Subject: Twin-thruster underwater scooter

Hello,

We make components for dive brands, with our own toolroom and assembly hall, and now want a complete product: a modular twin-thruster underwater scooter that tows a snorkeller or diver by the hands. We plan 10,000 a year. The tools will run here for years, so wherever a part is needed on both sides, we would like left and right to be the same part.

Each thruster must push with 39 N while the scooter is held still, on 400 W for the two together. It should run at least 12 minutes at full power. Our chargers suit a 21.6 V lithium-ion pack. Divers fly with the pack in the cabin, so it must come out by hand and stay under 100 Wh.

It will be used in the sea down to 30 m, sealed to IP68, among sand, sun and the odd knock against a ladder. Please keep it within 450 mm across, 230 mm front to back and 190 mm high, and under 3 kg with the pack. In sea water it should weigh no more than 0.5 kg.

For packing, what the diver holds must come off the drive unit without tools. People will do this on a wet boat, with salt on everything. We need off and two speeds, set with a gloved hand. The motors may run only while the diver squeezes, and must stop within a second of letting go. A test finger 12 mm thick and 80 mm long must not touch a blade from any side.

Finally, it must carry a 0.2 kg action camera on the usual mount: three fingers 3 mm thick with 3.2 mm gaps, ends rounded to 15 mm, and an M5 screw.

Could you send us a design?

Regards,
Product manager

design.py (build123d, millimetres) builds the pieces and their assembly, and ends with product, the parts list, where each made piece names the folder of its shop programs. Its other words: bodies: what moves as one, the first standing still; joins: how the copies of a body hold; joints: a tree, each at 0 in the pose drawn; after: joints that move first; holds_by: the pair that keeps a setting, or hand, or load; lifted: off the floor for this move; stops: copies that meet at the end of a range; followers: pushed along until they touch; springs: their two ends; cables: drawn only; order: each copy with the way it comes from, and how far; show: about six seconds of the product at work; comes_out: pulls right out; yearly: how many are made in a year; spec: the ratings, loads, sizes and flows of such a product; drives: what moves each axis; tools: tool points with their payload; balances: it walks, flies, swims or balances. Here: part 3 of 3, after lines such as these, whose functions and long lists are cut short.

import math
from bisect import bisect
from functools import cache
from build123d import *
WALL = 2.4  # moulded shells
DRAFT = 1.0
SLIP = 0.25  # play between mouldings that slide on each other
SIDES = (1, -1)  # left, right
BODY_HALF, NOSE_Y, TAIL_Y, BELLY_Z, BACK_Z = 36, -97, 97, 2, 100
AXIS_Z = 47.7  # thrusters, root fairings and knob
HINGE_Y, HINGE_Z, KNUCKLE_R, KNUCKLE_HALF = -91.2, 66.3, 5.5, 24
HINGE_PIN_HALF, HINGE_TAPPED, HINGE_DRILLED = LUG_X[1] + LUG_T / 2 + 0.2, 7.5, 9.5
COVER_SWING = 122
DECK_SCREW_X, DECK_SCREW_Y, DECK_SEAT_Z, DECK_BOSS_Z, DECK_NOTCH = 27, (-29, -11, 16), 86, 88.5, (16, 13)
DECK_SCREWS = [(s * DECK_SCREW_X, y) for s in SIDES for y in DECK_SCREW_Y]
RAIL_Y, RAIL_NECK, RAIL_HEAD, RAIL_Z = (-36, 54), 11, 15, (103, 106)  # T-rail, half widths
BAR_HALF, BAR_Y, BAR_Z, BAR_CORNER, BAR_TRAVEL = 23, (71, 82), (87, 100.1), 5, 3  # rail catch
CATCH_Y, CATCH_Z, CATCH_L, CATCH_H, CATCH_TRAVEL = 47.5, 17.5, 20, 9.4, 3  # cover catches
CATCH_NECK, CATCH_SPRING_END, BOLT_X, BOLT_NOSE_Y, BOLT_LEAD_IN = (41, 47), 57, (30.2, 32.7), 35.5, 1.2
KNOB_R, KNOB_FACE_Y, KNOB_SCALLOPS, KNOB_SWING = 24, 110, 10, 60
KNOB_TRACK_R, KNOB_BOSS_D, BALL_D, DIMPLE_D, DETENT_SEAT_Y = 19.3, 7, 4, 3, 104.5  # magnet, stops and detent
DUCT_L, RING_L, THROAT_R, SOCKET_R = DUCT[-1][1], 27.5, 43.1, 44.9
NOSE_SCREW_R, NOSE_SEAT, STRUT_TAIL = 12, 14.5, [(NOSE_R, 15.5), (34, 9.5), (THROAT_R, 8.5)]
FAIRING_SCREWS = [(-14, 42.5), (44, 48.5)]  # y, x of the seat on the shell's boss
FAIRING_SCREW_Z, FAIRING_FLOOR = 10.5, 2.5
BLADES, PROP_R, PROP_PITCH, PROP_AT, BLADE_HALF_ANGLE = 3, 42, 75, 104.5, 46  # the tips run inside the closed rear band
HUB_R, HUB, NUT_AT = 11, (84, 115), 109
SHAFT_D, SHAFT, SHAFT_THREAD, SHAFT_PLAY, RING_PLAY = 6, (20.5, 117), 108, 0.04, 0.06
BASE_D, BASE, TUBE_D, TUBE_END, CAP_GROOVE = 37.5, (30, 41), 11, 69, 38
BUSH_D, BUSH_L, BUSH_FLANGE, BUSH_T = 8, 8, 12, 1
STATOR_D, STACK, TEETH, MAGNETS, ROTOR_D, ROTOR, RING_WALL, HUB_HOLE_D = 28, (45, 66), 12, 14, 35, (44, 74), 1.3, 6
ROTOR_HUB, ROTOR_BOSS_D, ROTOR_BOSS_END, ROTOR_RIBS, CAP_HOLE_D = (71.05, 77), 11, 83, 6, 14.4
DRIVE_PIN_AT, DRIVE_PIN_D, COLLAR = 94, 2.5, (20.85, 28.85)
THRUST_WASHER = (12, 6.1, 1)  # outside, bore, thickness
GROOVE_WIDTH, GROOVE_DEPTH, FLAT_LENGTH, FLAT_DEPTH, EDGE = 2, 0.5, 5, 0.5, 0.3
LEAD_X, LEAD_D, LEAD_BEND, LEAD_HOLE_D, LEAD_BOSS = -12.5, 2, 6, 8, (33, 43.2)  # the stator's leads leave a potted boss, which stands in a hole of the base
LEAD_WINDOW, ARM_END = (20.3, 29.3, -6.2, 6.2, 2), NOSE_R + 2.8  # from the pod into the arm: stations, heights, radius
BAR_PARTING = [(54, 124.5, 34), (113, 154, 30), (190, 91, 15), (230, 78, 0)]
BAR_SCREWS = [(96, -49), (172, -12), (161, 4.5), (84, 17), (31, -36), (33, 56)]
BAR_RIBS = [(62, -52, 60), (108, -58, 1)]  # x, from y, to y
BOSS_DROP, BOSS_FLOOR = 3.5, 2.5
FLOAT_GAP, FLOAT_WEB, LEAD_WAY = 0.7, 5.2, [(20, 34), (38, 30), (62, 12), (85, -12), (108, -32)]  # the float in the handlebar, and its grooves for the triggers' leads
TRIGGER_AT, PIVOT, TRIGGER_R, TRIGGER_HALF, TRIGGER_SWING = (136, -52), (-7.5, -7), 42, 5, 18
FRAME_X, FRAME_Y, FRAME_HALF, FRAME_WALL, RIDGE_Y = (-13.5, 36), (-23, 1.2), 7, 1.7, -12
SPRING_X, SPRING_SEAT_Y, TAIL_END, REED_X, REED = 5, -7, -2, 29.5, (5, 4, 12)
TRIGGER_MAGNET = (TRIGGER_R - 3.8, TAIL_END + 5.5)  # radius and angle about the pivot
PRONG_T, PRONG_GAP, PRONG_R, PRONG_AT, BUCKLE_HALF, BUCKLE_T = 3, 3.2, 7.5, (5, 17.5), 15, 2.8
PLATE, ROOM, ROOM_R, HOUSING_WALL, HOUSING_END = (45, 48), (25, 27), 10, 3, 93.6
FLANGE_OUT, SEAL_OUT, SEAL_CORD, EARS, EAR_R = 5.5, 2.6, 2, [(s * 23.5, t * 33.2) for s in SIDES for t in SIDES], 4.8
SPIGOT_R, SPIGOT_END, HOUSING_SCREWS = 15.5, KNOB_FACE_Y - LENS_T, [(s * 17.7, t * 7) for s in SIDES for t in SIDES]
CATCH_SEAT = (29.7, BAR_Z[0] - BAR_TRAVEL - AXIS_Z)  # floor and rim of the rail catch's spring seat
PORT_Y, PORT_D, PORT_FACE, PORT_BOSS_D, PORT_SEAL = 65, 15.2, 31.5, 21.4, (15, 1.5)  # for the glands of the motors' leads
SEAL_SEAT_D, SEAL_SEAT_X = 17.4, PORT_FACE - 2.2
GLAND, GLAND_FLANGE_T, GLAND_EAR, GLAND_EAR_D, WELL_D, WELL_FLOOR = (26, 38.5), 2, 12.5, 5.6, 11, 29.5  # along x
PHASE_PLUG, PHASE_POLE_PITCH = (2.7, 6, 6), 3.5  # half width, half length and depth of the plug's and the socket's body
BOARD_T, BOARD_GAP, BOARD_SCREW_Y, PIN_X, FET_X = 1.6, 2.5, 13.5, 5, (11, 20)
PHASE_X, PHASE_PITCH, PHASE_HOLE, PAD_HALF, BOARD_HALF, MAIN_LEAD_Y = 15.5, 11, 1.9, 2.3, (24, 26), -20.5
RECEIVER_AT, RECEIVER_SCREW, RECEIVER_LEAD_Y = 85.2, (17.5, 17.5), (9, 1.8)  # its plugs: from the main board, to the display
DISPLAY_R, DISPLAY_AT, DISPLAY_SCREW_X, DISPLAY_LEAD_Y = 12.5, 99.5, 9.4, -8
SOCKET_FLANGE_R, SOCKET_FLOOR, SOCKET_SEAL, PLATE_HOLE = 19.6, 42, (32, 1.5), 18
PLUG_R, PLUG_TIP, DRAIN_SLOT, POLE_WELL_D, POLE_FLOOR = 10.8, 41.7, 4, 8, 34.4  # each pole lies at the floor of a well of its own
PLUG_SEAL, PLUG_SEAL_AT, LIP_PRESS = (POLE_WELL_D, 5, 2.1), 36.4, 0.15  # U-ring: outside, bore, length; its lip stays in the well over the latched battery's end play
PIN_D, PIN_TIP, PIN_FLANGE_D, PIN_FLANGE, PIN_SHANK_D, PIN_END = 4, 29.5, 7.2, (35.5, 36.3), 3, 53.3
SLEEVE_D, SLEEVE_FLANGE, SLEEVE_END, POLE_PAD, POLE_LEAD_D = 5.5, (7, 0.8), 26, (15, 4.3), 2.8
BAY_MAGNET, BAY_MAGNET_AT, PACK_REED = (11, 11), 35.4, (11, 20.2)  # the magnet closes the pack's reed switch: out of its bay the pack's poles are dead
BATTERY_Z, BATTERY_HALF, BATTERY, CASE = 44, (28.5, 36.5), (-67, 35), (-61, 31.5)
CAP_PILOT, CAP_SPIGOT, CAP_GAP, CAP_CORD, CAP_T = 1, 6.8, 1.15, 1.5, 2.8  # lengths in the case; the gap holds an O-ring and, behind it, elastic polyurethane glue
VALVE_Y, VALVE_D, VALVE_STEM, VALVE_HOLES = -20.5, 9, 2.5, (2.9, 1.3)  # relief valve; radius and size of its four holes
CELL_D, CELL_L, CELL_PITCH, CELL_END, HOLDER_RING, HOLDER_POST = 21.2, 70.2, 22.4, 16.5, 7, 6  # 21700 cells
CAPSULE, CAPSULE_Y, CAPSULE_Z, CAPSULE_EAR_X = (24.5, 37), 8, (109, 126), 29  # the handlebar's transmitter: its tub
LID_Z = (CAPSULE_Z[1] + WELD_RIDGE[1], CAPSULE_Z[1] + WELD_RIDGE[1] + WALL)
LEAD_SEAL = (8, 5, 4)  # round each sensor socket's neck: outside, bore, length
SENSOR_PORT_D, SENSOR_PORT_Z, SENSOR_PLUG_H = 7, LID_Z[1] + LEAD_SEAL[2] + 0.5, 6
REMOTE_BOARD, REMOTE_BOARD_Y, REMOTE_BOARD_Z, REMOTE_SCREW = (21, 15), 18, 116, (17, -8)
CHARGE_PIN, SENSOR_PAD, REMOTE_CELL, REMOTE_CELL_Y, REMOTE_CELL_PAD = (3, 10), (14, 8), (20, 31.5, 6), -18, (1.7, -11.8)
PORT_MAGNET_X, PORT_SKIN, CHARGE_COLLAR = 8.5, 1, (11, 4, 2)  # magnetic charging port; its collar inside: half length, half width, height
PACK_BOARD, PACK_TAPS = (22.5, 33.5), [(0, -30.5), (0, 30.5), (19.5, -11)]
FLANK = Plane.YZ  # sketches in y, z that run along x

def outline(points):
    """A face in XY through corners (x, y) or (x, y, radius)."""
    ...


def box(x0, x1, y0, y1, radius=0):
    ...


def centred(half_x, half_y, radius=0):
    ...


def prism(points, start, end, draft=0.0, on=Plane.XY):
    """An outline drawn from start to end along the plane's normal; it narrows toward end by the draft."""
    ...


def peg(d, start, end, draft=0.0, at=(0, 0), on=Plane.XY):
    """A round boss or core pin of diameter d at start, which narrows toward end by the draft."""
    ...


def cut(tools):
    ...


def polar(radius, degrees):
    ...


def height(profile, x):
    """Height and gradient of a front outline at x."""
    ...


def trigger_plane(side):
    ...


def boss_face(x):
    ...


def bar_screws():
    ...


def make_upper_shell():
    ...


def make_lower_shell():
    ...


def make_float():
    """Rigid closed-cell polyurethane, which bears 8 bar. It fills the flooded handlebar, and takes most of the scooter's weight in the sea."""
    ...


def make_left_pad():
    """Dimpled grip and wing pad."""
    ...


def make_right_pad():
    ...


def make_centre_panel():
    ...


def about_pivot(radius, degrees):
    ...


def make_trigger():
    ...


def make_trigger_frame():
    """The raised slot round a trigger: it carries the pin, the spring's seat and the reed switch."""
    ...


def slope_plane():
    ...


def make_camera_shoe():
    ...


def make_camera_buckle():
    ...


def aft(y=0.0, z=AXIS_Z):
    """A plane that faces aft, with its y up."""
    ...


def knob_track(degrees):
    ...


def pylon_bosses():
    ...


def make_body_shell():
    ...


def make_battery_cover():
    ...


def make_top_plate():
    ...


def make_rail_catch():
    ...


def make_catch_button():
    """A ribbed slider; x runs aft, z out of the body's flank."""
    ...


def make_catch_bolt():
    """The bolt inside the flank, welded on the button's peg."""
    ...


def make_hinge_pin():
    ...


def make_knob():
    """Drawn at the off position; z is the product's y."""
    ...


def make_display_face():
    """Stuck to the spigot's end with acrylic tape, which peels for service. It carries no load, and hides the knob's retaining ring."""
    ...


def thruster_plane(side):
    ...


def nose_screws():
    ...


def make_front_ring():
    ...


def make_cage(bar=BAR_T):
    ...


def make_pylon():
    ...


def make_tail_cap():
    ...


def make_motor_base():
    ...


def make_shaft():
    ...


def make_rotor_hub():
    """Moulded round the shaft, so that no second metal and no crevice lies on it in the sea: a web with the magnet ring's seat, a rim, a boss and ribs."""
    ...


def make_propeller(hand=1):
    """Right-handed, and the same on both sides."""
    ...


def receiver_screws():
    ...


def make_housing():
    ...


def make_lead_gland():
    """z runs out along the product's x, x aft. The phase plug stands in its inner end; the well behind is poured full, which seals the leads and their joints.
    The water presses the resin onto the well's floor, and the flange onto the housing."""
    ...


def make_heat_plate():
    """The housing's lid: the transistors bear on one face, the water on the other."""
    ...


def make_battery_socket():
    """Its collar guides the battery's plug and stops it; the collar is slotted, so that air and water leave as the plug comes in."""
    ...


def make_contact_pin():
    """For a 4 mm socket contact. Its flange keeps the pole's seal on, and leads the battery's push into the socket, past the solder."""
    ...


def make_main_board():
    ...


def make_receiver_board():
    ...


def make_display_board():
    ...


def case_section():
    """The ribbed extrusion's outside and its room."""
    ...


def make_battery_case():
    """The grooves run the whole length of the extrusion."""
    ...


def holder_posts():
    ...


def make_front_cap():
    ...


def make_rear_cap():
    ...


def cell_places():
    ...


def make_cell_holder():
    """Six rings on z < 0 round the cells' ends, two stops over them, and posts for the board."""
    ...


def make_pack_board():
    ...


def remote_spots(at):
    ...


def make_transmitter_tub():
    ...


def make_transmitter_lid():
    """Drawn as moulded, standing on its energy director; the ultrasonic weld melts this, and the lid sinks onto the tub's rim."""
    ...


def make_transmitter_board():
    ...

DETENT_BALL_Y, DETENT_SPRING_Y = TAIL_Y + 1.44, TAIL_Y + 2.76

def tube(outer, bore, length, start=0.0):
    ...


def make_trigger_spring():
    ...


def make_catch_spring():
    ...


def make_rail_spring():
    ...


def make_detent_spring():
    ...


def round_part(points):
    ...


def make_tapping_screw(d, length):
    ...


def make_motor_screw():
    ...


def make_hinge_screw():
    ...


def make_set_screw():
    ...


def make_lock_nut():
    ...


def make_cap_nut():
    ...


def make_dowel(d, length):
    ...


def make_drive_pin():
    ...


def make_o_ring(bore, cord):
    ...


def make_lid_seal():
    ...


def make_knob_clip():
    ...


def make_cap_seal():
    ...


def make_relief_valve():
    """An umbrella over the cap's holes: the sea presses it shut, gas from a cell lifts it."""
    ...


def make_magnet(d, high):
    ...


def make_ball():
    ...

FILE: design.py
def make_bush():
    end = BUSH_T - BUSH_L
    return round_part([(SHAFT_D / 2, end), (BUSH_D / 2 - 0.3, end), (BUSH_D / 2, end + 0.5), (BUSH_D / 2, 0), (BUSH_FLANGE / 2, 0), (BUSH_FLANGE / 2, BUSH_T), (SHAFT_D / 2 + 0.3, BUSH_T), (SHAFT_D / 2, BUSH_T - 0.3)])


def make_collar():
    with BuildPart() as collar:
        add(tube(12, SHAFT_D, COLLAR[1] - COLLAR[0], COLLAR[0]))
        cut(peg(4, 0, 7, at=(0, sum(COLLAR) / 2), on=FLANK))
    return collar.part


def make_stator():
    """Twelve wound teeth on a laminated stack, dipped in epoxy. Its maker joins three leads to the windings, and pots the joints in the boss."""
    r = STATOR_D / 2
    with BuildPart() as stator:
        add(tube(16, TUBE_D + 0.04, STACK[1] - STACK[0], STACK[0]))
        chamfer(stator.edges().filter_by(GeomType.CIRCLE).group_by(SortBy.RADIUS)[0], EDGE)
        shoe = prism([polar(r - 1.3, -12), polar(r, -12), (r, 0), polar(r, 12), polar(r - 1.3, 12)], *STACK)
        coil = prism([(7.6, -1.7), (r - 1.2, -2.6), (r - 1.2, 2.6), (7.6, 1.7)], STACK[0] - 2.6, STACK[1] + 2.6)
        with PolarLocations(0, TEETH):
            add(shoe + coil)
        add(peg(LEAD_HOLE_D - 0.2, *LEAD_BOSS, at=(LEAD_X, 0)))
    return stator.part


def make_magnet_ring():
    r = ROTOR_D / 2 - RING_WALL
    with BuildPart() as ring:
        add(tube(ROTOR_D, 2 * r, ROTOR[1] - ROTOR[0], ROTOR[0]))
        chamfer(ring.faces().sort_by(Axis.Z)[-1].edges(), EDGE)
        with PolarLocations(0, MAGNETS):
            add(prism(box(STATOR_D / 2 + 0.5, r + 0.3, -2.6, 2.6), STACK[0], STACK[1] + 1))
    return ring.part


def make_cell():
    return round_part([(0, 0), (CELL_D / 2, 0, 0.5), (CELL_D / 2, CELL_L, 0.5), (0, CELL_L)])


def block_part(points, start, end):
    with BuildPart() as part:
        with BuildSketch(Plane.XY.offset(start)):
            add(outline(points))
        extrude(amount=end - start)
    return part.part


LINK_T = 0.3


def make_cell_link():
    return block_part(centred(CELL_PITCH / 2 + 4, 4, 1), 0, LINK_T)

def make_potting():
    """Leads the cells' heat to the case. It also runs into the holders and the front cap."""
    with BuildPart() as potting:
        with BuildSketch(Plane.XY.offset(CELL_END - CELL_L + HOLDER_RING)):
            add(outline(case_section()[1]))
            with Locations(*cell_places()):
                Circle(CELL_D / 2, mode=Mode.SUBTRACT)
            with Locations(*PACK_TAPS):
                Circle(0.55, mode=Mode.SUBTRACT)
        extrude(amount=CELL_L - 2 * HOLDER_RING)
    return potting.part


def make_thermal_pad():
    return block_part(centred(PAD_HALF, PHASE_PITCH + 3, 1), 0, BOARD_GAP - 0.9)


def make_remote_cell():
    return block_part(centred(REMOTE_CELL[0] / 2, REMOTE_CELL[1] / 2, 1.5), 0, REMOTE_CELL[2])


def make_reed_switch():
    """Its blades lie along z, as the magnet's axis does: 9 mT with the trigger pulled, 0.6 mT at rest."""
    wide, deep, long = REED
    return block_part(box(-wide / 2, wide / 2, -deep, 0, 0.8), -long / 2, long / 2)


def make_contact_sleeve():
    r, bore, (flange, thick) = SLEEVE_D / 2, PIN_D / 2, SLEEVE_FLANGE
    face = POLE_FLOOR + thick
    return round_part([(0, SLEEVE_END), (r, SLEEVE_END), (r, POLE_FLOOR), (flange / 2, POLE_FLOOR), (flange / 2, face), (bore + 0.3, face), (bore, face - 0.4), (bore, PIN_TIP - 1), (0, PIN_TIP - 1)])


def make_plug_seal():
    """A U-ring with its lips toward the sea: the sea spreads them, and what is shut in the well lifts them and leaves."""
    outer, bore, long = PLUG_SEAL
    r0, r1, middle = bore / 2, outer / 2, (bore + outer) / 4
    return round_part([(r0 + 0.1, 0), (r1 - 0.1, 0), (r1 + LIP_PRESS, long - 0.3), (r1 - 0.3, long), (middle, long / 2), (r0 + 0.3, long), (r0 - LIP_PRESS, long - 0.3)])


def make_charge_pin():
    return round_part([(0, CAPSULE_Z[0]), (1.5, CAPSULE_Z[0]), (1.5, REMOTE_BOARD_Z), (0.8, REMOTE_BOARD_Z), (0.8, REMOTE_BOARD_Z + 2.4), (0, REMOTE_BOARD_Z + 2.4)])


def keyed(half_x, half_y, key, radius):
    """A plug's nose; one corner is cut, as a key."""
    return [(-half_x, -half_y, radius), (half_x, -half_y, radius), (half_x, half_y - key), (half_x - key, half_y), (-half_x, half_y, radius)]


PHASE_NOSE, SENSOR_NOSE, PHASE_FACE = keyed(1.8, 5, 2, 1), keyed(1.2, 1.4, 0.8, 0.6), WELL_FLOOR - PHASE_PLUG[2]


def make_phase_plug():
    """On the motor's leads; z runs out along the product's x. Its solid contacts stop water that creeps along the strands."""
    x, y, _ = PHASE_PLUG
    with BuildPart() as plug:
        add(prism(centred(x, y, 2), PHASE_FACE, WELL_FLOOR))
        add(prism(PHASE_NOSE, PHASE_FACE - 4.8, PHASE_FACE))
    return plug.part


def make_phase_socket():
    """On three slack leads from the main board: it is drawn out through the port to be plugged on."""
    x, y, deep = PHASE_PLUG
    with BuildPart() as socket:
        add(prism(centred(x, y, 2), PHASE_FACE - deep, PHASE_FACE))
        cut(prism(PHASE_NOSE, PHASE_FACE - 5, PHASE_FACE))
    return socket.part


def make_gland_resin():
    with BuildPart() as resin:
        add(peg(WELL_D, WELL_FLOOR, GLAND[1], -DRAFT))
        with GridLocations(0, PHASE_POLE_PITCH, 1, 3):
            cut(peg(LEAD_D, WELL_FLOOR, GLAND[1]))
    return resin.part


def make_sensor_socket():
    """Its two pins are not drawn."""
    foot, r, neck = REMOTE_BOARD_Z + BOARD_T, SENSOR_PORT_D / 2, LEAD_SEAL[1] / 2
    with BuildPart() as socket:
        add(round_part([(0, foot), (r, foot), (r, CAPSULE_Z[1] - 0.5), (neck, CAPSULE_Z[1] - 0.5), (neck, SENSOR_PORT_Z - 0.4), (neck - 0.4, SENSOR_PORT_Z), (0, SENSOR_PORT_Z)]))
        cut(prism(SENSOR_NOSE, SENSOR_PORT_Z - 6, SENSOR_PORT_Z))
    return socket.part


def make_sensor_plug():
    with BuildPart() as plug:
        add(peg(SENSOR_PORT_D, SENSOR_PORT_Z, SENSOR_PORT_Z + SENSOR_PLUG_H))
        add(prism(SENSOR_NOSE, SENSOR_PORT_Z - 5.8, SENSOR_PORT_Z))
    return plug.part


if __name__ == "__main__":
    thrusters = [thruster_plane(s).location for s in SIDES]
    rotors = [thrusters[0] * Rot(0, 0, 30), thrusters[1] * Rot(0, 0, 90)]
    grips = [trigger_plane(s).location for s in SIDES]
    dry, pack, remote, slope_at = aft().location, aft(z=BATTERY_Z).location, Pos(0, CAPSULE_Y, 0), slope_plane().location
    flip, along_x, along_y = Rot(180, 0, 0), Rot(0, 90, 0), Rot(-90, 0, 0)
    outward = lambda s, x, y, z: Plane((s * x, y, z), x_dir=(0, 1, 0), z_dir=(s, 0, 0)).location
    ports, gland = [outward(s, 0, PORT_Y, AXIS_Z) for s in SIDES], make_lead_gland()
    board_y, pack_board_y, cells_y = PLATE[1] + BOARD_GAP, CELL_END + HOLDER_POST, CELL_END - CELL_L
    detent, knob_magnet = knob_track(270 - KNOB_SWING / 2), knob_track(90 - KNOB_SWING / 2)
    trigger_magnet = about_pivot(*TRIGGER_MAGNET)
    ring, cage, pylon, tail_cap, base, shaft, hub = make_front_ring(), make_cage(), make_pylon(), make_tail_cap(), make_motor_base(), make_shaft(), make_rotor_hub()
    stator, magnets, bush, collar, set_screw, motor_screw = make_stator(), make_magnet_ring(), make_bush(), make_collar(), make_set_screw(), make_motor_screw()
    trigger, frame, button, bolt, holder, cell, link = make_trigger(), make_trigger_frame(), make_catch_button(), make_catch_bolt(), make_cell_holder(), make_cell(), make_cell_link()
    short, long = make_tapping_screw(2.9, 9.5), make_tapping_screw(2.9, 13)
    assembly = Compound(children=[
        make_body_shell(),  # Body shell-1
        make_top_plate(),  # Top plate-1
        *[Pos(x, y, DECK_SEAT_Z) * flip * short for x, y in DECK_SCREWS],  # Deck screw
        make_battery_cover(),  # Battery cover-1
        Pos(0, HINGE_Y, HINGE_Z) * along_x * make_hinge_pin(),  # Hinge pin-1
        *[outward(s, HINGE_PIN_HALF, HINGE_Y, HINGE_Z) * tube(7, 3.2, 0.5) for s in SIDES],  # Hinge washer
        *[outward(s, HINGE_PIN_HALF + 0.5, HINGE_Y, HINGE_Z) * make_hinge_screw() for s in SIDES],  # Hinge screw
        *[outward(s, BODY_HALF, CATCH_Y, CATCH_Z) * button for s in SIDES],  # Catch button
        *[outward(1, x, CATCH_Y, CATCH_Z) * bolt for x in (BOLT_X[0], -BOLT_X[1])],  # Catch bolt
        *[Pos(s * (BODY_HALF - 1.6), CATCH_NECK[1], CATCH_Z) * along_y * make_catch_spring() for s in SIDES],  # Catch spring
        make_rail_catch(),  # Rail catch-1
        Pos(0, sum(BAR_Y) / 2, AXIS_Z + CATCH_SEAT[0]) * make_rail_spring(),  # Rail spring-1
        dry * make_knob(),  # Knob-1
        dry * Pos(*knob_magnet, TAIL_Y + SLIP + 0.5) * make_magnet(5, 3),  # Knob magnet-1
        dry * Pos(*detent, DETENT_BALL_Y) * make_ball(),  # Detent ball-1
        dry * Pos(*detent, DETENT_SPRING_Y) * make_detent_spring(),  # Detent spring-1
        dry * make_knob_clip(),  # Knob clip-1
        dry * make_display_face(),  # Display face-1
        dry * make_housing(),  # Housing-1
        *[dry * Pos(*at, TAIL_Y) * short for at in HOUSING_SCREWS],  # Housing screw
        dry * Pos(0, 0, DISPLAY_AT) * make_display_board(),  # Display board-1
        *[dry * Pos(s * DISPLAY_SCREW_X, 0, DISPLAY_AT) * flip * make_tapping_screw(2.2, 6.5) for s in SIDES],  # Display screw
        dry * Pos(0, 0, RECEIVER_AT) * make_receiver_board(),  # Receiver board-1
        *[dry * Pos(*at, RECEIVER_AT) * flip * make_tapping_screw(2.2, 6.5) for at in receiver_screws()],  # Receiver screw
        dry * Pos(0, 0, PLATE[1] + 0.775) * make_lid_seal(),  # Lid seal-1
        dry * Pos(0, 0, PLATE[0]) * make_heat_plate(),  # Heat plate-1
        *[dry * Pos(*at, PLATE[0]) * flip * short for at in EARS],  # Lid screw
        dry * make_battery_socket(),  # Battery socket-1
        dry * Pos(0, 0, PLATE[0] - 0.575) * make_o_ring(*SOCKET_SEAL),  # Socket seal-1
        *[dry * Pos(s * PIN_X, 0) * make_contact_pin() for s in SIDES],  # Contact pin
        *[dry * Pos(s * PIN_X, 0, PLUG_SEAL_AT) * make_plug_seal() for s in SIDES],  # Plug seal
        dry * Pos(*BAY_MAGNET, BAY_MAGNET_AT) * make_magnet(5, 3),  # Bay magnet-1
        *[dry * Pos(s * x, 0, PLATE[1]) * make_thermal_pad() for s in SIDES for x in FET_X],  # Thermal pad
        *[dry * Pos(0, s * BOARD_SCREW_Y, PLATE[1]) * tube(6, 3.2, BOARD_GAP) for s in SIDES],  # Spacer
        dry * Pos(0, 0, board_y) * make_main_board(),  # Main board-1
        *[dry * Pos(0, s * BOARD_SCREW_Y, board_y + BOARD_T) * long for s in SIDES],  # Board screw
        *[p * make_phase_socket() for p in ports],  # Phase socket
        *[p * make_phase_plug() for p in ports],  # Phase plug
        *[p * gland for p in ports],  # Lead gland
        *[p * make_gland_resin() for p in ports],  # Gland resin
        *[p * Pos(0, 0, (SEAL_SEAT_X + PORT_FACE) / 2) * make_o_ring(*PORT_SEAL) for p in ports],  # Gland seal
        *[p * Pos(0, s * GLAND_EAR, PORT_FACE + GLAND_FLANGE_T) * make_tapping_screw(2.2, 6.5) for p in ports for s in SIDES],  # Gland screw
        pack * make_battery_case(),  # Battery case-1
        pack * make_front_cap(),  # Front cap-1
        pack * make_rear_cap(),  # Rear cap-1
        *[pack * Pos(0, 0, z + s * (CAP_PILOT + CAP_CORD / 2)) * make_cap_seal() for s, z in zip(SIDES, CASE)],  # Cap seal
        pack * Pos(0, VALVE_Y, BATTERY[1]) * make_relief_valve(),  # Relief valve-1
        *[pack * place * holder for place in (Pos(0, 0, CELL_END), Pos(0, 0, cells_y) * flip)],  # Cell holder
        *[pack * Pos(*at, cells_y) * cell for at in cell_places()],  # Cell
        *[pack * Pos(0, k * CELL_PITCH, cells_y - LINK_T) * link for k in (-1, 0, 1)],  # Cell link
        *[pack * Pos(s * CELL_PITCH / 2, s * CELL_PITCH / 2, CELL_END) * Rot(0, 0, 90) * link for s in SIDES],  # Cell link
        pack * make_potting(),  # Potting-1
        pack * Pos(0, 0, pack_board_y) * make_pack_board(),  # Pack board-1
        *[pack * Pos(*at, pack_board_y + BOARD_T) * make_tapping_screw(2.2, 6.5) for at in holder_posts()],  # Pack screw
        *[dry * Pos(s * PIN_X, 0) * make_contact_sleeve() for s in SIDES],  # Contact sleeve
        *[t * pylon for t in thrusters],  # Pylon
        *[outward(s, seat + FAIRING_FLOOR, *at) * make_tapping_screw(3.5, 9.5) for s in SIDES for at, seat in pylon_bosses()],  # Pylon screw
        *[t * base for t in thrusters],  # Motor base
        *[t * stator for t in thrusters],  # Stator
        *[t * place * bush for t in thrusters for place in (Pos(0, 0, BASE[0]) * flip, Pos(0, 0, TUBE_END))],  # Bush
        *[t * shaft for t in rotors],  # Shaft
        *[t * hub for t in rotors],  # Rotor hub
        *[t * tube(*THRUST_WASHER, ROTOR_HUB[0] - THRUST_WASHER[2]) for t in rotors],  # Thrust washer
        *[t * magnets for t in rotors],  # Magnet ring
        *[t * collar for t in rotors],  # Collar
        *[t * Pos((SHAFT_D - SHAFT_PLAY) / 2 + 3.5, 0, sum(COLLAR) / 2) * along_x * set_screw for t in rotors],  # Set screw
        *[t * ring for t in thrusters],  # Front ring
        *[t * Pos(*at, NOSE_SEAT) * flip * motor_screw for t in thrusters for at in nose_screws()],  # Motor screw
        *[t * tail_cap for t in thrusters],  # Tail cap
        *[t * Pos(0, 0, DRIVE_PIN_AT) * along_x * make_drive_pin() for t in rotors],  # Drive pin
        *[t * make_propeller() for t in rotors],  # Propeller
        *[t * Pos(0, 0, NUT_AT) * tube(10, 5.3, 1) for t in rotors],  # Washer
        *[t * Pos(0, 0, NUT_AT + 1) * make_lock_nut() for t in rotors],  # Lock nut
        *[t * cage for t in thrusters],  # Cage
        make_lower_shell(),  # Lower shell-1
        make_upper_shell(),  # Upper shell-1
        *[Pos(x, y, boss_face(abs(x)) - BOSS_FLOOR) * flip * long for x, y in bar_screws()],  # Handlebar screw
        make_float(),  # Float-1
        make_left_pad(),  # Left pad-1
        make_right_pad(),  # Right pad-1
        make_centre_panel(),  # Centre panel-1
        slope_at * make_camera_shoe(),  # Camera shoe-1
        slope_at * make_camera_buckle(),  # Camera buckle-1
        slope_at * Pos(1.5 * PRONG_T + PRONG_GAP, *PRONG_AT) * along_x * Rot(0, 0, 90) * make_cap_nut(),  # Cap nut-1
        *[g * frame for g in grips],  # Trigger frame
        *[g * trigger for g in grips],  # Trigger
        *[g * Pos(*PIVOT, -FRAME_HALF) * make_dowel(3, 2 * FRAME_HALF) for g in grips],  # Trigger pin
        *[g * Pos(SPRING_X, FRAME_Y[0] + FRAME_WALL) * along_y * make_trigger_spring() for g in grips],  # Trigger spring
        *[g * Pos(*trigger_magnet, -2) * make_magnet(4, 4) for g in grips],  # Trigger magnet
        *[g * Pos(REED_X, FRAME_Y[0]) * make_reed_switch() for g in grips],  # Reed switch
        remote * make_transmitter_tub(),  # Transmitter tub-1
        remote * make_transmitter_lid(),  # Transmitter lid-1
        *[remote * Pos(s * CAPSULE_EAR_X, 0, CAPSULE_Z[1]) * short for s in SIDES],  # Transmitter screw
        remote * Pos(0, REMOTE_BOARD_Y, REMOTE_BOARD_Z) * make_transmitter_board(),  # Transmitter board-1
        *[remote * Pos(*at, REMOTE_BOARD_Z + BOARD_T) * make_tapping_screw(2.2, 6.5) for at in remote_spots(REMOTE_SCREW)],  # Small screw
        *[remote * Pos(*at) * make_charge_pin() for at in remote_spots(CHARGE_PIN)],  # Charge pin
        *[remote * Pos(*at, CAPSULE_Z[0] + PORT_SKIN) * make_magnet(5, 3) for at in remote_spots((PORT_MAGNET_X, CHARGE_PIN[1]))],  # Port magnet
        *[remote * Pos(*at, LID_Z[1]) * tube(*LEAD_SEAL) for at in remote_spots(SENSOR_PAD)],  # Lead seal
        *[remote * Pos(*at) * make_sensor_socket() for at in remote_spots(SENSOR_PAD)],  # Sensor socket
        *[remote * Pos(*at) * make_sensor_plug() for at in remote_spots(SENSOR_PAD)],  # Sensor plug
        remote * Pos(0, REMOTE_CELL_Y, CAPSULE_Z[0] + WALL) * make_remote_cell(),  # Transmitter cell-1
    ])


def point(plane, *local):
    return [round(v, 2) for v in plane.from_local_coords(local)]


def way(vector, sign=1):
    return [round(sign * v, 5) for v in vector]


def copies(name, first, last=None):
    return [f"{name}-{k}" for k in range(first, (last or first) + 1)]


def put(names, source=None, travel=0, **more):
    step = {"put": [names] if isinstance(names, str) else names, **more}
    return {**step, "from": list(source), "travel": travel} if source else step


def made(material, finish, *names, **more):
    return {n: {"folder": n.lower().replace(" ", "_"), "material": material, "finish": finish, **more} for n in names}


def bought(name, material, finish, grams=None, **more):
    return {"bought": name, "material": material, "finish": finish, **({"grams": grams} if grams else {}), **more}


def a4(name):
    return bought(name, "stainless steel 316", "stainless steel")


def thread(male, d, pitch, start, end):
    return {"male": male, "d": d, "pitch": pitch, "from": list(start), "to": list(end)}


YELLOW, ORANGE, GREY, BLACK, PAD = "#f4d91c plastic", "#f2621a plastic", "#3d3d3f plastic", "#2b2b2d plastic", "#34363b rubber"
MOTOR = "flooded brushless outrunner motor 2821, 200 KV, 24 V 200 W, epoxy-coated stator with three potted 300 mm polyurethane-covered leads, and magnet ring"
POWER_PLUG, SENSOR_PLUG = "3-pole power connector, 3.5 pitch, 15 A, 30 A peak, keyed", "sealed 2-pole connector IP68, 1 A, keyed"
FORE, AFT, UPWARD, DOWNWARD = (0, -1, 0), (0, 1, 0), (0, 0, 1), (0, 0, -1)
HANDS = [(1, "left", 1, 30), (2, "right", -1, 90)]  # copy number, name, side, the rotor's angle as drawn


def thruster_steps(n, name, side, angle):
    """The motor's leads are threaded through the pylon before they get their gland; the motor hangs on them until gland and pylon are screwed on."""
    t, out, inward = thruster_plane(side), (side, 0, 0), (-side, 0, 0)
    back, ahead, radial = way(t.z_dir), way(t.z_dir, -1), way(t.from_local_coords((*polar(1, angle), 0)) - t.origin)
    rotor = [put(f"Shaft-{n}"), put(f"Rotor hub-{n}", back, 50), put(f"Thrust washer-{n}", ahead, 56), put(f"Magnet ring-{n}", ahead, 60)]  # the hub is moulded round the shaft, not slid on
    motor = [put(f"Motor base-{n}"), put(f"Bush-{2 * n - 1}", ahead, 10), put(f"Stator-{n}", back, 40), put(f"Bush-{2 * n}", back, 10),
             {"group": f"{name} rotor", "steps": rotor}, put(f"@{name} rotor", back, 55), put(f"Collar-{n}", ahead, 12), put(f"Set screw-{n}", radial, 20)]
    gland = [put(f"Lead gland-{n}"), put(f"Phase plug-{n}", inward, 8), put(f"Gland resin-{n}", in_place="poured"), put(f"Gland seal-{n}", inward, 15), put(f"Phase socket-{n}", inward, 8)]
    return [{"group": f"{name} gland", "steps": gland}, put(f"@{name} gland", out, 25), put(copies("Gland screw", 2 * n - 1, 2 * n), out, 12),
            put(f"Pylon-{n}", out, 40), put(copies("Pylon screw", 4 * n - 3, 4 * n), out, 20),
            {"group": f"{name} motor", "steps": motor}, put(f"@{name} motor", back, 130), put(f"Front ring-{n}", ahead, 50), put(copies("Motor screw", 4 * n - 3, 4 * n), ahead, 45),
            put(f"Tail cap-{n}", back, 90), put(f"Drive pin-{n}", way(Vector(radial), 1 if side > 0 else -1), 18), put(f"Propeller-{n}", back, 45), put(f"Washer-{n}", back, 18),
            put(f"Lock nut-{n}", back, 18), put(f"Cage-{n}", back, 135)]


def trigger_steps(n, name, side, _):
    g = trigger_plane(side)
    unit = [put(f"Trigger frame-{n}"), put(f"Reed switch-{n}", way(g.y_dir, -1), 8), put(f"Trigger spring-{n}", way(g.y_dir), 26),
            {"group": f"{name} lever", "steps": [put(f"Trigger magnet-{n}"), put(f"Trigger-{n}", way(g.z_dir), 12)]},  # moulded round its magnet, not slid on
            put(f"@{name} lever", way(g.y_dir), 16), put(f"Trigger pin-{n}", way(g.z_dir), 18)]
    return [{"group": f"{name} trigger", "steps": unit}, put(f"@{name} trigger", UPWARD, 50), put(f"Sensor plug-{n}", UPWARD, 20)]


def cable(d, colour, body, *stations):
    return {"d": d, "finish": f"{colour} rubber", "through": [[body, list(at), list(heading)] for at, heading in stations]}


def phase_leads(side):
    """Unbroken from the stator to the gland, with a meander in the fairing that lets the motor hang outside its pod; and a loop from the main board to the socket."""
    t, leads, r, out, inward = thruster_plane(side), [], LEAD_BEND, (side, 0, 0), (-side, 0, 0)
    ahead, inboard, station, socket = way(t.z_dir, -1), way(t.x_dir, -1), sum(LEAD_WINDOW[:2]) / 2, PHASE_FACE - PHASE_PLUG[2] / 2
    first = FAIRING_SCREWS[0][0] + 4
    bends = [(0, 0, AFT), (1, 1, UPWARD), (2, 2, AFT), (3, 1, DOWNWARD), (3, -1, DOWNWARD), (4, -2, AFT), (5, -1, UPWARD), (5, 1, UPWARD), (6, 2, AFT), (7, 1, DOWNWARD), (8, 0, AFT)]  # in bend radii
    meander = [(first - 3 * r, 0, AFT), *((first + u * r, v * r, heading) for u, v, heading in bends)]
    loop = [(PHASE_X, PLATE[1] + BOARD_GAP + BOARD_T, AFT), (PHASE_X, PORT_Y - 9, AFT), (socket - 2 * r, PORT_Y + r, AFT), (socket - r, PORT_Y + 2 * r, out), (socket, PORT_Y + r, FORE), (socket, PORT_Y + PHASE_PLUG[0], FORE)]
    for k, colour in zip((-1, 0, 1), ("yellow", "blue", "red")):
        (u, v), aside, z = polar(1.4, 120 * k + 90), 1.2 * k * LEAD_D, AXIS_Z + k * PHASE_POLE_PITCH  # in the pod they lie as a triangle, further on side by side
        pod = [((LEAD_X + u, v, LEAD_BOSS[0]), ahead), ((LEAD_X + u, v, station + r + 1.5), ahead), ((LEAD_X - r - 1.5, v, station - u), inboard), ((-SOCKET_R, 0, station + aside), inboard)]
        gland = [((side * (GLAND[1] + r), PORT_Y - r, z), AFT), ((side * GLAND[1], PORT_Y, z), inward), ((side * WELL_FLOOR, PORT_Y, z), inward)]
        leads.append(cable(LEAD_D, colour, "frame", *((point(t, *at), heading) for at, heading in pod), *(((side * (BODY_HALF + 4.7 + aside), y, AXIS_Z + rise), heading) for y, rise, heading in meander), *gland))
        leads.append(cable(LEAD_D, colour, "frame", *(((side * x, y, z), heading) for x, y, heading in loop)))
    return leads


def signal_leads():
    """Cores at the plugs' 1 mm pitch: ten from the main board to the receiver, with a bight that lets the lid come out, and four on to the display."""
    (main, display), colours = RECEIVER_LEAD_Y, ("red", "black", "white", "yellow", "green", "blue", "orange", "grey", "brown", "purple")
    first = ((PLATE[1] + BOARD_GAP + BOARD_T, MAIN_LEAD_Y, AFT), (61, -12, UPWARD), (61, 14, UPWARD), (66, 19, AFT), (71, 14, DOWNWARD), (76, main, AFT), (RECEIVER_AT, main, AFT))
    second = ((RECEIVER_AT, display, FORE), (77, (display + DISPLAY_LEAD_Y) / 2, DOWNWARD), (RECEIVER_AT, DISPLAY_LEAD_Y, AFT), (DISPLAY_AT, DISPLAY_LEAD_Y, AFT))
    return [cable(0.8, colours[k], "frame", *(((k - (cores - 1) / 2, y, AXIS_Z + z), heading) for y, z, heading in stations)) for cores, stations in ((10, first), (4, second)) for k in range(cores)]


def sensor_lead(side):
    g, plug_z = trigger_plane(side), SENSOR_PORT_Z + SENSOR_PLUG_H / 2
    plug = (side * (SENSOR_PAD[0] + SENSOR_PORT_D / 2), CAPSULE_Y + REMOTE_BOARD_Y + SENSOR_PAD[1], plug_z)
    spots = [Vector(side * x, y, plug_z - 3 if x < BAR_RIBS[0][0] else height(BAR_PARTING, x)[0]) for x, y in LEAD_WAY[1:]]
    groove = [(way(p), way((after - before).normalized())) for before, p, after in zip([Vector(plug), *spots], spots, [*spots[1:], g.from_local_coords((-6, FRAME_Y[0] - 2.5, 0))])]
    return cable(1.8, "black", "handlebar", (plug, (side, 0, 0)), *groove,
                 (point(g, -6, FRAME_Y[0] - 2.5, 0), way(g.x_dir)), (point(g, REED_X - REED[0] / 2, FRAME_Y[0] - REED[1] / 2, 0), way(g.x_dir)))


def cell_lead(side, colour):
    x, y, z = side * REMOTE_CELL_PAD[0], CAPSULE_Y + REMOTE_BOARD_Y + REMOTE_CELL_PAD[1], REMOTE_BOARD_Z - 3
    return cable(1, colour, "handlebar", ((x, CAPSULE_Y + REMOTE_CELL_Y + REMOTE_CELL[1] / 2, z), AFT), ((x, y - 3, z), AFT), ((x, y, REMOTE_BOARD_Z), UPWARD))


def pack_leads():
    """Each lead is soldered to a nickel tab that is welded on its cell; the two poles' tabs are not drawn."""
    p, board_y, front = aft(z=BATTERY_Z), CELL_END + HOLDER_POST, CELL_END - CELL_L - LINK_T
    poles = [cable(2.8, colour, "frame", (point(p, -s * CELL_PITCH / 2, s * CELL_PITCH, CELL_END), AFT), (point(p, -s * CELL_PITCH / 2, s * CELL_PITCH, board_y), AFT)) for s, colour in zip(SIDES, ("red", "black"))]
    taps = [cable(0.9, "white", "frame", (point(p, s * CELL_PITCH / 2, s * CELL_PITCH / 2, CELL_END + LINK_T), AFT), (point(p, s * CELL_PITCH / 2, s * CELL_PITCH / 2, board_y), AFT)) for s in SIDES]
    for (x, y), (link_x, link_y) in zip(PACK_TAPS, ((0, -CELL_PITCH), (0, CELL_PITCH), (CELL_PITCH / 2, 0))):
        out = Vector(x - link_x, y - link_y).normalized()
        taps.append(cable(0.9, "white", "frame", (point(p, link_x, link_y, front), FORE), (point(p, (x + link_x) / 2, (y + link_y) / 2, front - 4), (-out.X, 0, out.Y)), (point(p, x, y, front), AFT), (point(p, x, y, board_y), AFT)))
    level, loops = SLEEVE_END + POLE_LEAD_D / 2 + 0.2, []
    for s, colour in zip(SIDES, ("black", "red")):  # slack leads to the sleeves: the cap can be soldered open, and flexes without loading the board
        bight = [(point(p, s * x, y, level), way(Vector(-s * u, 0, v).normalized())) for x, y, u, v in ((18.8, -2.7, 0, -1), (10.4, -11.1, -1, 0), (2, -2.7, 0, 1), (3.1, 1.5, 1, 1.7))]
        loops.append(cable(POLE_LEAD_D, colour, "frame", (point(p, s * POLE_PAD[0], POLE_PAD[1], board_y + BOARD_T), way(Vector(-s * 0.65, 0.75, -0.45).normalized())), *bight))
    return poles + taps + loops


def trigger_joint(name, side):
    g = trigger_plane(side)
    return {"name": f"{name} trigger", "type": "hinge", "on": "handlebar", "moves": f"{name} trigger", "at": point(g, *PIVOT, 0), "axis": way(g.z_dir, -1), "range": [0, TRIGGER_SWING]}


DETENT_AT = knob_track(270 - KNOB_SWING / 2)
product = {
    "name": "Twin-thruster underwater scooter",
    "yearly": 10000,
    "pieces": {
        **made("ASA", YELLOW, "Body shell", "Top plate", "Battery cover"),
        **made("PA6-GF30", GREY, "Upper shell", "Lower shell", "Trigger frame", "Camera shoe"),
        **made("ASA", BLACK, "Knob"),
        **made("rubber CR", PAD, "Left pad", "Right pad", "Centre panel"),
        **made("acetal (POM)", ORANGE, "Trigger", "Rail catch", "Catch button", "Catch bolt"),
        **made("acetal (POM)", BLACK, "Tail cap"),
        **made("PA6-GF30", BLACK, "Pylon", "Front ring", "Cage", "Propeller"),
        **made("PC", "#18181a plastic", "Camera buckle", "Display face"),
        **made("PC V0", "clear", "Housing", "Transmitter tub"),
        **made("PC V0", BLACK, "Battery socket", "Front cap", "Rear cap", "Lead gland", "Transmitter lid"),
        **made("PBT-GF30", BLACK, "Rotor hub"),
        **made("foam", "grey foam", "Float"),
        **made("PP V0", BLACK, "Cell holder"),
        **made("aluminium 6063-T6", "black anodised aluminium", "Battery case"),
        **made("aluminium 5052-H32", "black anodised aluminium", "Heat plate"),
        **made("aluminium 6061-T6", "black anodised aluminium", "Motor base"),
        **made("brass C360", "gold", "Contact pin"),
        **made("stainless steel 316", "stainless steel", "Shaft", "Hinge pin"),
        **made("stainless steel 304", "stainless steel", "Trigger spring", "Catch spring", "Rail spring", "Detent spring"),
        **made("FR4", "green", "Main board", "Receiver board", "Display board", "Pack board", "Transmitter board"),
        "Stator": bought(MOTOR, "electrical steel, copper, epoxy", "copper", 72),
        "Magnet ring": bought(MOTOR, "coated steel and NdFeB", "blackened steel", 52),
        "Bush": bought("flanged plain bush 6 x 8 x 8, flange 12, plastic, for water", "PPS with solid lubricant", "dark grey plastic", 0.4),
        "Collar": bought("shaft collar DIN 705 A 6, stainless steel 316", "stainless steel 316", "stainless steel", 5, threads=[thread(False, 4, 0.7, (3, 0, sum(COLLAR) / 2), (6, 0, sum(COLLAR) / 2))]),
        "Set screw": a4("ISO4026 M4x4"), "Motor screw": a4("ISO7045 M3x25"), "Hinge screw": a4("ISO7380 M3x6"),  # these three go in with thread-locking compound, which also keeps the sea out of the threads
        "Lock nut": a4("ISO7040 M5"), "Washer": a4("ISO7089 M5"), "Hinge washer": a4("ISO7089 M3"), "Cap nut": a4("DIN1587 M5"), "Pylon screw": a4("TAPPING 3.5x9.5"),
        "Trigger pin": bought("grooved pin ISO 8745 3 x 14, stainless", "stainless steel 316", "stainless steel", 0.8),  # its grooves are not drawn
        "Detent ball": bought("precision ball 4 mm, acetal", "acetal (POM)", "white plastic", 0.05),
        **{n: a4("TAPPING 2.9x9.5") for n in ("Deck screw", "Housing screw", "Lid screw", "Transmitter screw")},
        **{n: a4("TAPPING 2.9x13") for n in ("Handlebar screw", "Board screw")},
        **{n: a4("TAPPING 2.2x6.5") for n in ("Display screw", "Receiver screw", "Pack screw", "Small screw", "Gland screw")},
        "Drive pin": bought("slotted spring pin ISO 8752 2.5 x 16, heavy duty, stainless", "stainless spring steel 301", "stainless steel", 0.37, flexible=True),
        **{n: bought(f"disc magnet {size}, NdFeB N42, epoxy-coated for sea water", "NdFeB, epoxy", "black paint", 0.4) for n, size in (("Knob magnet", "5 x 3"), ("Bay magnet", "5 x 3"), ("Port magnet", "5 x 3"), ("Trigger magnet", "4 x 4"))},
        "Knob clip": bought("open snap ring for a 31 shaft, groove 29.5, 0.8 thick, stainless steel 316", "stainless steel 316", "stainless steel", 1.3, flexible=True),
        "Thrust washer": bought("thrust washer 6 x 12 x 1, lapped, stainless steel 316", "stainless steel 316", "stainless steel", 0.7),
        "Cap seal": bought("O-ring 67 x 1.5, NBR 70", "rubber NBR", "black rubber", 0.5),

        "Relief valve": bought("umbrella relief valve 9, opens at 0.3 bar, for a 2.5 hole", "silicone", "black rubber", 0.1),
        "Lid seal": bought("O-ring 63 x 2, NBR 70", "rubber NBR", "black rubber", 0.8),
        "Socket seal": bought("ORING 32x1.5", "rubber NBR", "black rubber"), "Gland seal": bought("ORING 15x1.5", "rubber NBR", "black rubber"),
        "Plug seal": bought("U-ring lip seal 5 x 8 x 2.1, single-acting, NBR 70", "rubber NBR", "black rubber", 0.06),
        "Lead seal": bought("sealing grommet for a 5 neck in a 7.5 hole, IP68", "silicone", "blue rubber", 0.15),
        "Spacer": bought("round spacer M3 x 2.5, bore 3.2, outside 6, nylon", "PA6", "white plastic", 0.1),
        "Thermal pad": bought("thermal gap pad 4.6 x 28 x 2, 3 W/mK", "silicone", "grey rubber", 0.7),
        "Contact sleeve": bought("socket contact 4 mm with flange, louvre spring and solder cup, 40 A, gold plated", "brass", "gold", 1.6),
        "Charge pin": bought("charging contact pin 3 mm, 2 A, gold plated", "brass", "gold", 0.3),
        "Phase socket": bought(f"{POWER_PLUG}, angled cable socket", "PA6", "yellow plastic", 1), "Phase plug": bought(f"{POWER_PLUG}, cable plug", "PA6", "yellow plastic", 1.2),
        "Gland resin": bought("marine potting resin, two-part epoxy", "epoxy", "black plastic", 1),
        "Sensor socket": bought(f"{SENSOR_PLUG}, upright board socket", "PA6", "black plastic", 0.8), "Sensor plug": bought(f"{SENSOR_PLUG}, angled plug moulded on the reed switch's lead", "PA6", "black plastic", 0.6),
        "Cell": bought("lithium-ion cell 21700, 3.6 V, 4.5 Ah, 45 A", "nickel-plated steel", "#6a6f9a plastic", 70),
        "Potting": bought("thermally conductive silicone potting resin, 1 W/mK", "silicone", "grey rubber", 98),
        "Cell link": bought("nickel strip 0.3 x 8 x 30", "nickel", "nickel", 0.7),
        "Transmitter cell": bought("lithium polymer pouch cell 602030, 3.7 V, 300 mAh, with protection board and leads", "foil pouch, lithium polymer", "silver foil", 7),
        "Reed switch": bought("reed switch, sealed IP68, 12 x 5 x 4, 0.5 A, with a two-core lead from its side", "ABS", "black plastic", 1),
    },
    # With the cover open, the battery pulls forward off its plug and drops out of the bay; here it is part of the frame
    "bodies": {
        "frame": ["Body shell-1"],
        "cover": ["Battery cover-1"],
        "rail catch": ["Rail catch-1"],
        "knob": ["Knob-1", "Knob magnet-1", "Detent spring-1"],
        "detent": ["Detent ball-1"],
        "handlebar": ["Lower shell-1", "Upper shell-1", *copies("Handlebar screw", 1, 2 * len(BAR_SCREWS)), "Left pad-1", "Right pad-1", "Centre panel-1", "Camera shoe-1", "Camera buckle-1", "Cap nut-1",
                      "Transmitter tub-1", "Transmitter lid-1", "Transmitter board-1", "Transmitter cell-1", "Float-1",
                      *(c for n in ("Trigger frame", "Trigger pin", "Trigger spring", "Reed switch", "Transmitter screw", "Small screw", "Charge pin", "Port magnet", "Lead seal", "Sensor socket", "Sensor plug") for c in copies(n, 1, 2))],
        **{f"{name} catch": [f"Catch button-{n}", f"Catch bolt-{n}"] for n, name, _, _ in HANDS},
        **{f"{name} trigger": [f"Trigger-{n}", f"Trigger magnet-{n}"] for n, name, _, _ in HANDS},
        **{f"{name} rotor": [f"Propeller-{n}", *(f"{c}-{n}" for c in ("Shaft", "Rotor hub", "Thrust washer", "Magnet ring", "Collar", "Set screw", "Drive pin", "Washer", "Lock nut"))] for n, name, _, _ in HANDS},
    },
    "joins": [
        ["Display face-1", "Housing-1", "glue"], ["Knob magnet-1", "Knob-1", "glue"], ["Bay magnet-1", "Battery socket-1", "glue"], ["Front cap-1", "Battery case-1", "glue"], ["Rear cap-1", "Battery case-1", "glue"], ["Potting-1", "Battery case-1", "glue"],
        ["Left pad-1", "Upper shell-1", "glue"], ["Right pad-1", "Upper shell-1", "glue"], ["Centre panel-1", "Upper shell-1", "glue"], ["Camera shoe-1", "Upper shell-1", "glue"],
        ["Camera buckle-1", "Camera shoe-1", "snap"], ["Cap nut-1", "Camera buckle-1", "glue"], ["Transmitter lid-1", "Transmitter tub-1", "weld"], ["Transmitter cell-1", "Transmitter tub-1", "glue"],
        ["Cap seal-1", "Front cap-1", "glue"], ["Cap seal-2", "Rear cap-1", "glue"],  # the cap's glue bead backs its O-ring
        ["Knob clip-1", "Housing-1", "snap"], ["Relief valve-1", "Rear cap-1", "snap"], ["Float-1", "Lower shell-1", "glue"], *([pad, "Heat plate-1", "glue"] for pad in copies("Thermal pad", 1, 4)),
        *([f"Cell link-{link}", f"Cell-{cell}", "weld"] for link, cells in enumerate(((1, 4), (2, 5), (3, 6), (2, 3), (4, 5)), 1) for cell in cells),
        *(join for n in (1, 2) for join in (
            [f"Stator-{n}", f"Motor base-{n}", "glue"], [f"Bush-{2 * n - 1}", f"Motor base-{n}", "press"], [f"Bush-{2 * n}", f"Motor base-{n}", "press"], [f"Rotor hub-{n}", f"Shaft-{n}", "overmould"],
            [f"Magnet ring-{n}", f"Rotor hub-{n}", "glue"], [f"Drive pin-{n}", f"Shaft-{n}", "press"], [f"Tail cap-{n}", f"Motor base-{n}", "snap"], [f"Cage-{n}", f"Front ring-{n}", "snap"],
            [f"Catch bolt-{n}", f"Catch button-{n}", "weld"], [f"Trigger pin-{n}", f"Trigger frame-{n}", "press"], [f"Trigger-{n}", f"Trigger magnet-{n}", "overmould"], [f"Reed switch-{n}", f"Trigger frame-{n}", "glue"],
            [f"Contact pin-{n}", "Battery socket-1", "glue"], [f"Contact pin-{n}", "Main board-1", "solder"], [f"Contact sleeve-{n}", "Rear cap-1", "glue"],
            [f"Contact sleeve-{n}", f"Contact pin-{n}", "press"],  # sprung contacts, which pull apart by hand
            *([f"{port} plug-{n}", f"{port} socket-{n}", "press"] for port in ("Phase", "Sensor")),  # sprung contacts
            [f"Phase plug-{n}", f"Lead gland-{n}", "glue"], [f"Gland resin-{n}", f"Lead gland-{n}", "glue"], [f"Thrust washer-{n}", f"Rotor hub-{n}", "glue"],
            [f"Sensor socket-{n}", "Transmitter board-1", "solder"], [f"Lead seal-{n}", "Transmitter lid-1", "press"],
            [f"Charge pin-{n}", "Transmitter tub-1", "glue"], [f"Charge pin-{n}", "Transmitter board-1", "solder"],
            [f"Port magnet-{n}", "Transmitter tub-1", "glue"])),
    ],
    "joints": [
        *({"name": f"{name} propeller", "type": "hinge", "on": "frame", "moves": f"{name} rotor", "at": point(thruster_plane(side), 0, 0, sum(STACK) / 2), "axis": way(thruster_plane(side).z_dir, -1)} for _, name, side, _ in HANDS),
        {"name": "knob", "type": "hinge", "on": "frame", "moves": "knob", "at": [0, TAIL_Y + 7, AXIS_Z], "axis": AFT, "range": [0, KNOB_SWING], "holds_by": ["Detent ball-1", "Body shell-1"]},
        {"name": "detent", "type": "slide", "on": "knob", "moves": "detent", "at": point(aft(), *DETENT_AT, DETENT_BALL_Y), "axis": AFT, "range": [0, 0.6]},
        *({"name": f"{name} catch", "type": "slide", "on": "frame", "moves": f"{name} catch", "at": [side * BODY_HALF, CATCH_Y, CATCH_Z], "axis": AFT, "range": [0, CATCH_TRAVEL]} for _, name, side, _ in HANDS),
        {"name": "cover", "type": "hinge", "on": "frame", "moves": "cover", "at": [0, HINGE_Y, HINGE_Z], "axis": [-1, 0, 0], "range": [0, COVER_SWING], "lifted": True,
         "after": {"left catch": CATCH_TRAVEL, "right catch": CATCH_TRAVEL}, "holds_by": ["Catch bolt-1", "Battery cover-1"]},
        {"name": "rail catch", "type": "slide", "on": "frame", "moves": "rail catch", "at": [0, sum(BAR_Y) / 2, sum(BAR_Z) / 2], "axis": DOWNWARD, "range": [0, BAR_TRAVEL]},
        {"name": "rail", "type": "slide", "on": "frame", "moves": "handlebar", "at": [0, sum(RAIL_Y) / 2, RAIL_Z[0]], "axis": FORE, "range": [0, 125], "comes_out": True,
         "after": {"rail catch": BAR_TRAVEL}, "holds_by": ["Rail catch-1", "Lower shell-1"]},
        *(trigger_joint(name, side) for _, name, side, _ in HANDS),
    ],
    "stops": [
        *({"joint": "knob", "at": at, "between": ["Knob-1", "Body shell-1"]} for at in (0, KNOB_SWING)),
        *({"joint": f"{name} catch", "at": at, "between": [f"Catch button-{n}", "Body shell-1"]} for n, name, _, _ in HANDS for at in (0, CATCH_TRAVEL)),
        *({"joint": f"{name} trigger", "at": at, "between": [f"Trigger-{n}", f"Trigger frame-{n}"]} for n, name, _, _ in HANDS for at in (0, TRIGGER_SWING)),
        {"joint": "rail catch", "at": 0, "between": ["Rail catch-1", "Top plate-1"]}, {"joint": "rail catch", "at": BAR_TRAVEL, "between": ["Rail catch-1", "Housing-1"]},
        {"joint": "rail", "at": 0, "between": ["Lower shell-1", "Top plate-1"]}, {"joint": "cover", "at": COVER_SWING, "between": ["Battery cover-1", "Body shell-1"]},
    ],
    "followers": [{"joint": "detent", "between": ["Detent ball-1", "Body shell-1"], "toward": -1}],
    "springs": [
        {"copy": "Rail spring-1", "from": ["frame", [0, sum(BAR_Y) / 2, AXIS_Z + CATCH_SEAT[0]]], "to": ["rail catch", [0, sum(BAR_Y) / 2, BAR_Z[1] - 2]]},
        {"copy": "Detent spring-1", "from": ["detent", point(aft(), *DETENT_AT, DETENT_SPRING_Y)], "to": ["knob", point(aft(), *DETENT_AT, DETENT_SEAT_Y)]},
        *({"copy": f"Catch spring-{n}", "from": [f"{name} catch", [side * (BODY_HALF - 1.6), CATCH_NECK[1], CATCH_Z]], "to": ["frame", [side * (BODY_HALF - 1.6), CATCH_SPRING_END, CATCH_Z]]} for n, name, side, _ in HANDS),
        *({"copy": f"Trigger spring-{n}", "from": ["handlebar", point(trigger_plane(side), SPRING_X, FRAME_Y[0] + FRAME_WALL, 0)], "to": [f"{name} trigger", point(trigger_plane(side), SPRING_X, SPRING_SEAT_Y, 0)]} for n, name, side, _ in HANDS),
    ],
    # Direct drive: 200 KV gives 0.048 N m an ampere, so 0.45 N m at 9.4 A. With the scooter held, a propeller then gives 39 N at 3,000 rpm; under way it reaches 3,600 rpm.
    "drives": [{"joint": f"{name} propeller", "by": [f"Stator-{n}", f"Magnet ring-{n}"], "rated": 0.45, "peak": 0.7, "speed": 21600} for n, name, _, _ in HANDS],
    "tools": [{"on": "Camera buckle-1", "at": point(slope_plane(), 0, *PRONG_AT), "payload_kg": 0.2}],
    "balances": True,
    # Supply: six cells in series, 21.6 V, 18.5 A running and 30 A peak, through the pack board (fuse, protection switch, balance taps, thermistor)
    #   and two 40 A contacts to the main board. The pack gives current only while the magnet in the bay, or in the charger's plug, closes its reed switch.
    #   On the main board a switch passes the pack's voltage to both controllers' VM (0.1 A); each makes the 12 V for its gate drivers itself, and a step-down converter gives 3.3 V (0.1 A, logic and lamps).
    # Off: only a 3.3 V standby rail for the knob's two Hall switches stays up, and the pack gives under 0.1 mA. Their gate works that switch and the converter, with no firmware between.
    # Motors: one three-phase bridge each, cut at 16 A by its amplified shunt, by three 16 AWG leads, a dry plug inside the housing, a potted gland,
    #   and the stator's own three leads, which have no joint in the water. No encoder and no brake.
    # Receiver board: standby and 3.3 V by a ten-core lead; the knob's switches, a tuned ferrite coil and a 125 kHz receiver with gain control and pattern check (0.1 mV).
    # Display board: 3.3 V, 60 mA by a four-core lead from the receiver board; gauge lamps.
    # Transmitter: its own 3.7 V cell, 0.1 A, charged by a magnetic lead in the rail's slot, beside a red and a green lamp; its code tells the gauge of a low cell.
    #   Each trigger's reed switch by a two-core lead and a sealed plug. A ferrite rod, in series resonance at 0.15 A, sends coded bursts:
    #   0.8 uT and some 20 mV at the receiver's coil, 80 away and parallel to it; the line between them clears the heat plate by 15.
    # Stop: the motors run only while a trigger is held and its code arrives; the knob at "off" takes the gate drivers' supply away.
    "cables": [
        *phase_leads(1), *phase_leads(-1), sensor_lead(1), sensor_lead(-1), *pack_leads(), *signal_leads(),
        *(cell_lead(side, colour) for side, colour in zip(SIDES, ("red", "black"))),
    ],
    "order": [
        put("Body shell-1"),
        *(step for n, _, side, _ in HANDS for step in (put(f"Catch spring-{n}", (side, 0, 0), 8), put(f"Catch button-{n}", (side, 0, 0), 10), put(f"Catch bolt-{n}", path=[[-side * 4, 0, 0], [0, 0, -20]]))),
        {"group": "dry housing", "steps": [
            put("Housing-1"), put("Display board-1", FORE, 60), put(copies("Display screw", 1, 2), FORE, 65), put("Receiver board-1", FORE, 45), put(copies("Receiver screw", 1, 2), FORE, 50),
            put("Lid seal-1", FORE, 5),
            {"group": "lid", "steps": [
                put("Battery socket-1"), put("Bay magnet-1", FORE, 6), put(copies("Plug seal", 1, 2), FORE, 8), put(copies("Contact pin", 1, 2), FORE, 22),
                put("Socket seal-1", AFT, 12), put("Heat plate-1", AFT, 12), put(copies("Thermal pad", 1, 4), AFT, 8),
                put(copies("Spacer", 1, 2), AFT, 8), put("Main board-1", AFT, 8), put(copies("Board screw", 1, 2), AFT, 16)]},
            put("@lid", FORE, 15), put(copies("Lid screw", 1, 4), FORE, 22)]},
        put("@dry housing", path=[[0, -16.5, 0], [0, 0, 90]]), put(copies("Housing screw", 1, 4), AFT, 25),
        put("Rail spring-1", UPWARD, 15), put("Rail catch-1", UPWARD, 15), put("Top plate-1", UPWARD, 30), put(copies("Deck screw", 1, len(DECK_SCREWS)), DOWNWARD, 100),
        {"group": "speed knob", "steps": [put("Knob-1"), put("Knob magnet-1", FORE, 6), put("Detent spring-1", FORE, 12), put("Detent ball-1", FORE, 5)]},
        put("@speed knob", AFT, 16), put("Knob clip-1", AFT, 8), put("Display face-1", AFT, 6),
        *(step for hand in HANDS for step in thruster_steps(*hand)),
        {"group": "battery", "steps": [
            put("Battery case-1"), {"group": "front end", "steps": [put("Front cap-1"), put("Cap seal-1", AFT, 10)]}, put("@front end", FORE, 10),
            {"group": "cells", "steps": [
                put("Cell holder-2"), put(copies("Cell", 1, 6), AFT, 12), put("Cell holder-1", AFT, 12), put(copies("Cell link", 1, 3), FORE, 8), put(copies("Cell link", 4, 5), AFT, 8)]},
            put("@cells", AFT, 98), put("Potting-1", in_place="poured"),  # down two of the four open gaps between holder and case; the air leaves by the others
            put("Pack board-1", AFT, 15), put(copies("Pack screw", 1, 2), AFT, 18),
            {"group": "rear end", "steps": [put("Rear cap-1"), put(copies("Contact sleeve", 1, 2), AFT, 18), put("Cap seal-2", FORE, 10), put("Relief valve-1", AFT, 8)]}, put("@rear end", AFT, 12)]},
        put("@battery", path=[[0, PIN_TIP - PLUG_TIP - 0.5, 0], [0, 0, -90]]),
        put("Battery cover-1", DOWNWARD, 80, aside={f"Catch {part}-{n}": [0, CATCH_TRAVEL, 0] for part in ("bolt", "button") for n in (1, 2)}),
        put("Hinge pin-1", (1, 0, 0), 60), *(put(f"Hinge {part}-{n}", (side, 0, 0), 12) for n, _, side, _ in HANDS for part in ("washer", "screw")),
        {"group": "handlebar", "steps": [
            put("Lower shell-1"),
            {"group": "transmitter", "steps": [
                put("Transmitter tub-1"), put(copies("Charge pin", 1, 2), UPWARD, 20), put(copies("Port magnet", 1, 2), UPWARD, 18), put("Transmitter cell-1", UPWARD, 18),
                {"group": "sender", "steps": [put("Transmitter board-1"), put(copies("Sensor socket", 1, 2), UPWARD, 8)]}, put("@sender", UPWARD, 14), put(copies("Small screw", 1, 2), UPWARD, 18),
                put("Transmitter lid-1", UPWARD, 12), put(copies("Lead seal", 1, 2), UPWARD, 8)]},
            put("@transmitter", UPWARD, 45), put(copies("Transmitter screw", 1, 2), UPWARD, 40), put("Float-1", UPWARD, 60), *(step for hand in HANDS for step in trigger_steps(*hand)),
            put("Upper shell-1", UPWARD, 80), put(copies("Handlebar screw", 1, 2 * len(BAR_SCREWS)), DOWNWARD, 80), put(["Left pad-1", "Right pad-1", "Centre panel-1"], UPWARD, 70),
            put("Camera shoe-1", way(slope_plane().z_dir), 15),
            {"group": "buckle", "steps": [put("Camera buckle-1"), put("Cap nut-1", (1, 0, 0), 12)]}, put("@buckle", way(slope_plane().y_dir, -1), 55)]},
        put("@handlebar", FORE, 200, aside={"Rail catch-1": [0, 0, -BAR_TRAVEL]}),
    ],
    "show": [
        {"move": {"knob": KNOB_SWING / 2}, "light": True, "seconds": 0.8},
        {"move": {"left trigger": TRIGGER_SWING, "right trigger": TRIGGER_SWING}, "seconds": 0.5},
        {"move": {"left propeller": 720, "right propeller": 720}, "seconds": 1.5, "steady": True},
        {"move": {"knob": KNOB_SWING, "left propeller": 1080, "right propeller": 1080}, "seconds": 0.6, "steady": True},
        {"move": {"left propeller": 2880, "right propeller": 2880}, "seconds": 2, "steady": True},
        {"move": {"left trigger": 0, "right trigger": 0, "left propeller": 3240, "right propeller": 3240}, "seconds": 0.8},
    ],
    "spec": {"size": [406, 207, 171], "grams": 2700, "volts": 21.6, "watts": 400, "ip": 68,
             "loads": [{"on": f"Propeller-{n}", "newtons": 39, "way": way(thruster_plane(side).z_dir, -1), "at": point(thruster_plane(side), 0, 0, PROP_AT)} for n, _, side, _ in HANDS]},
}
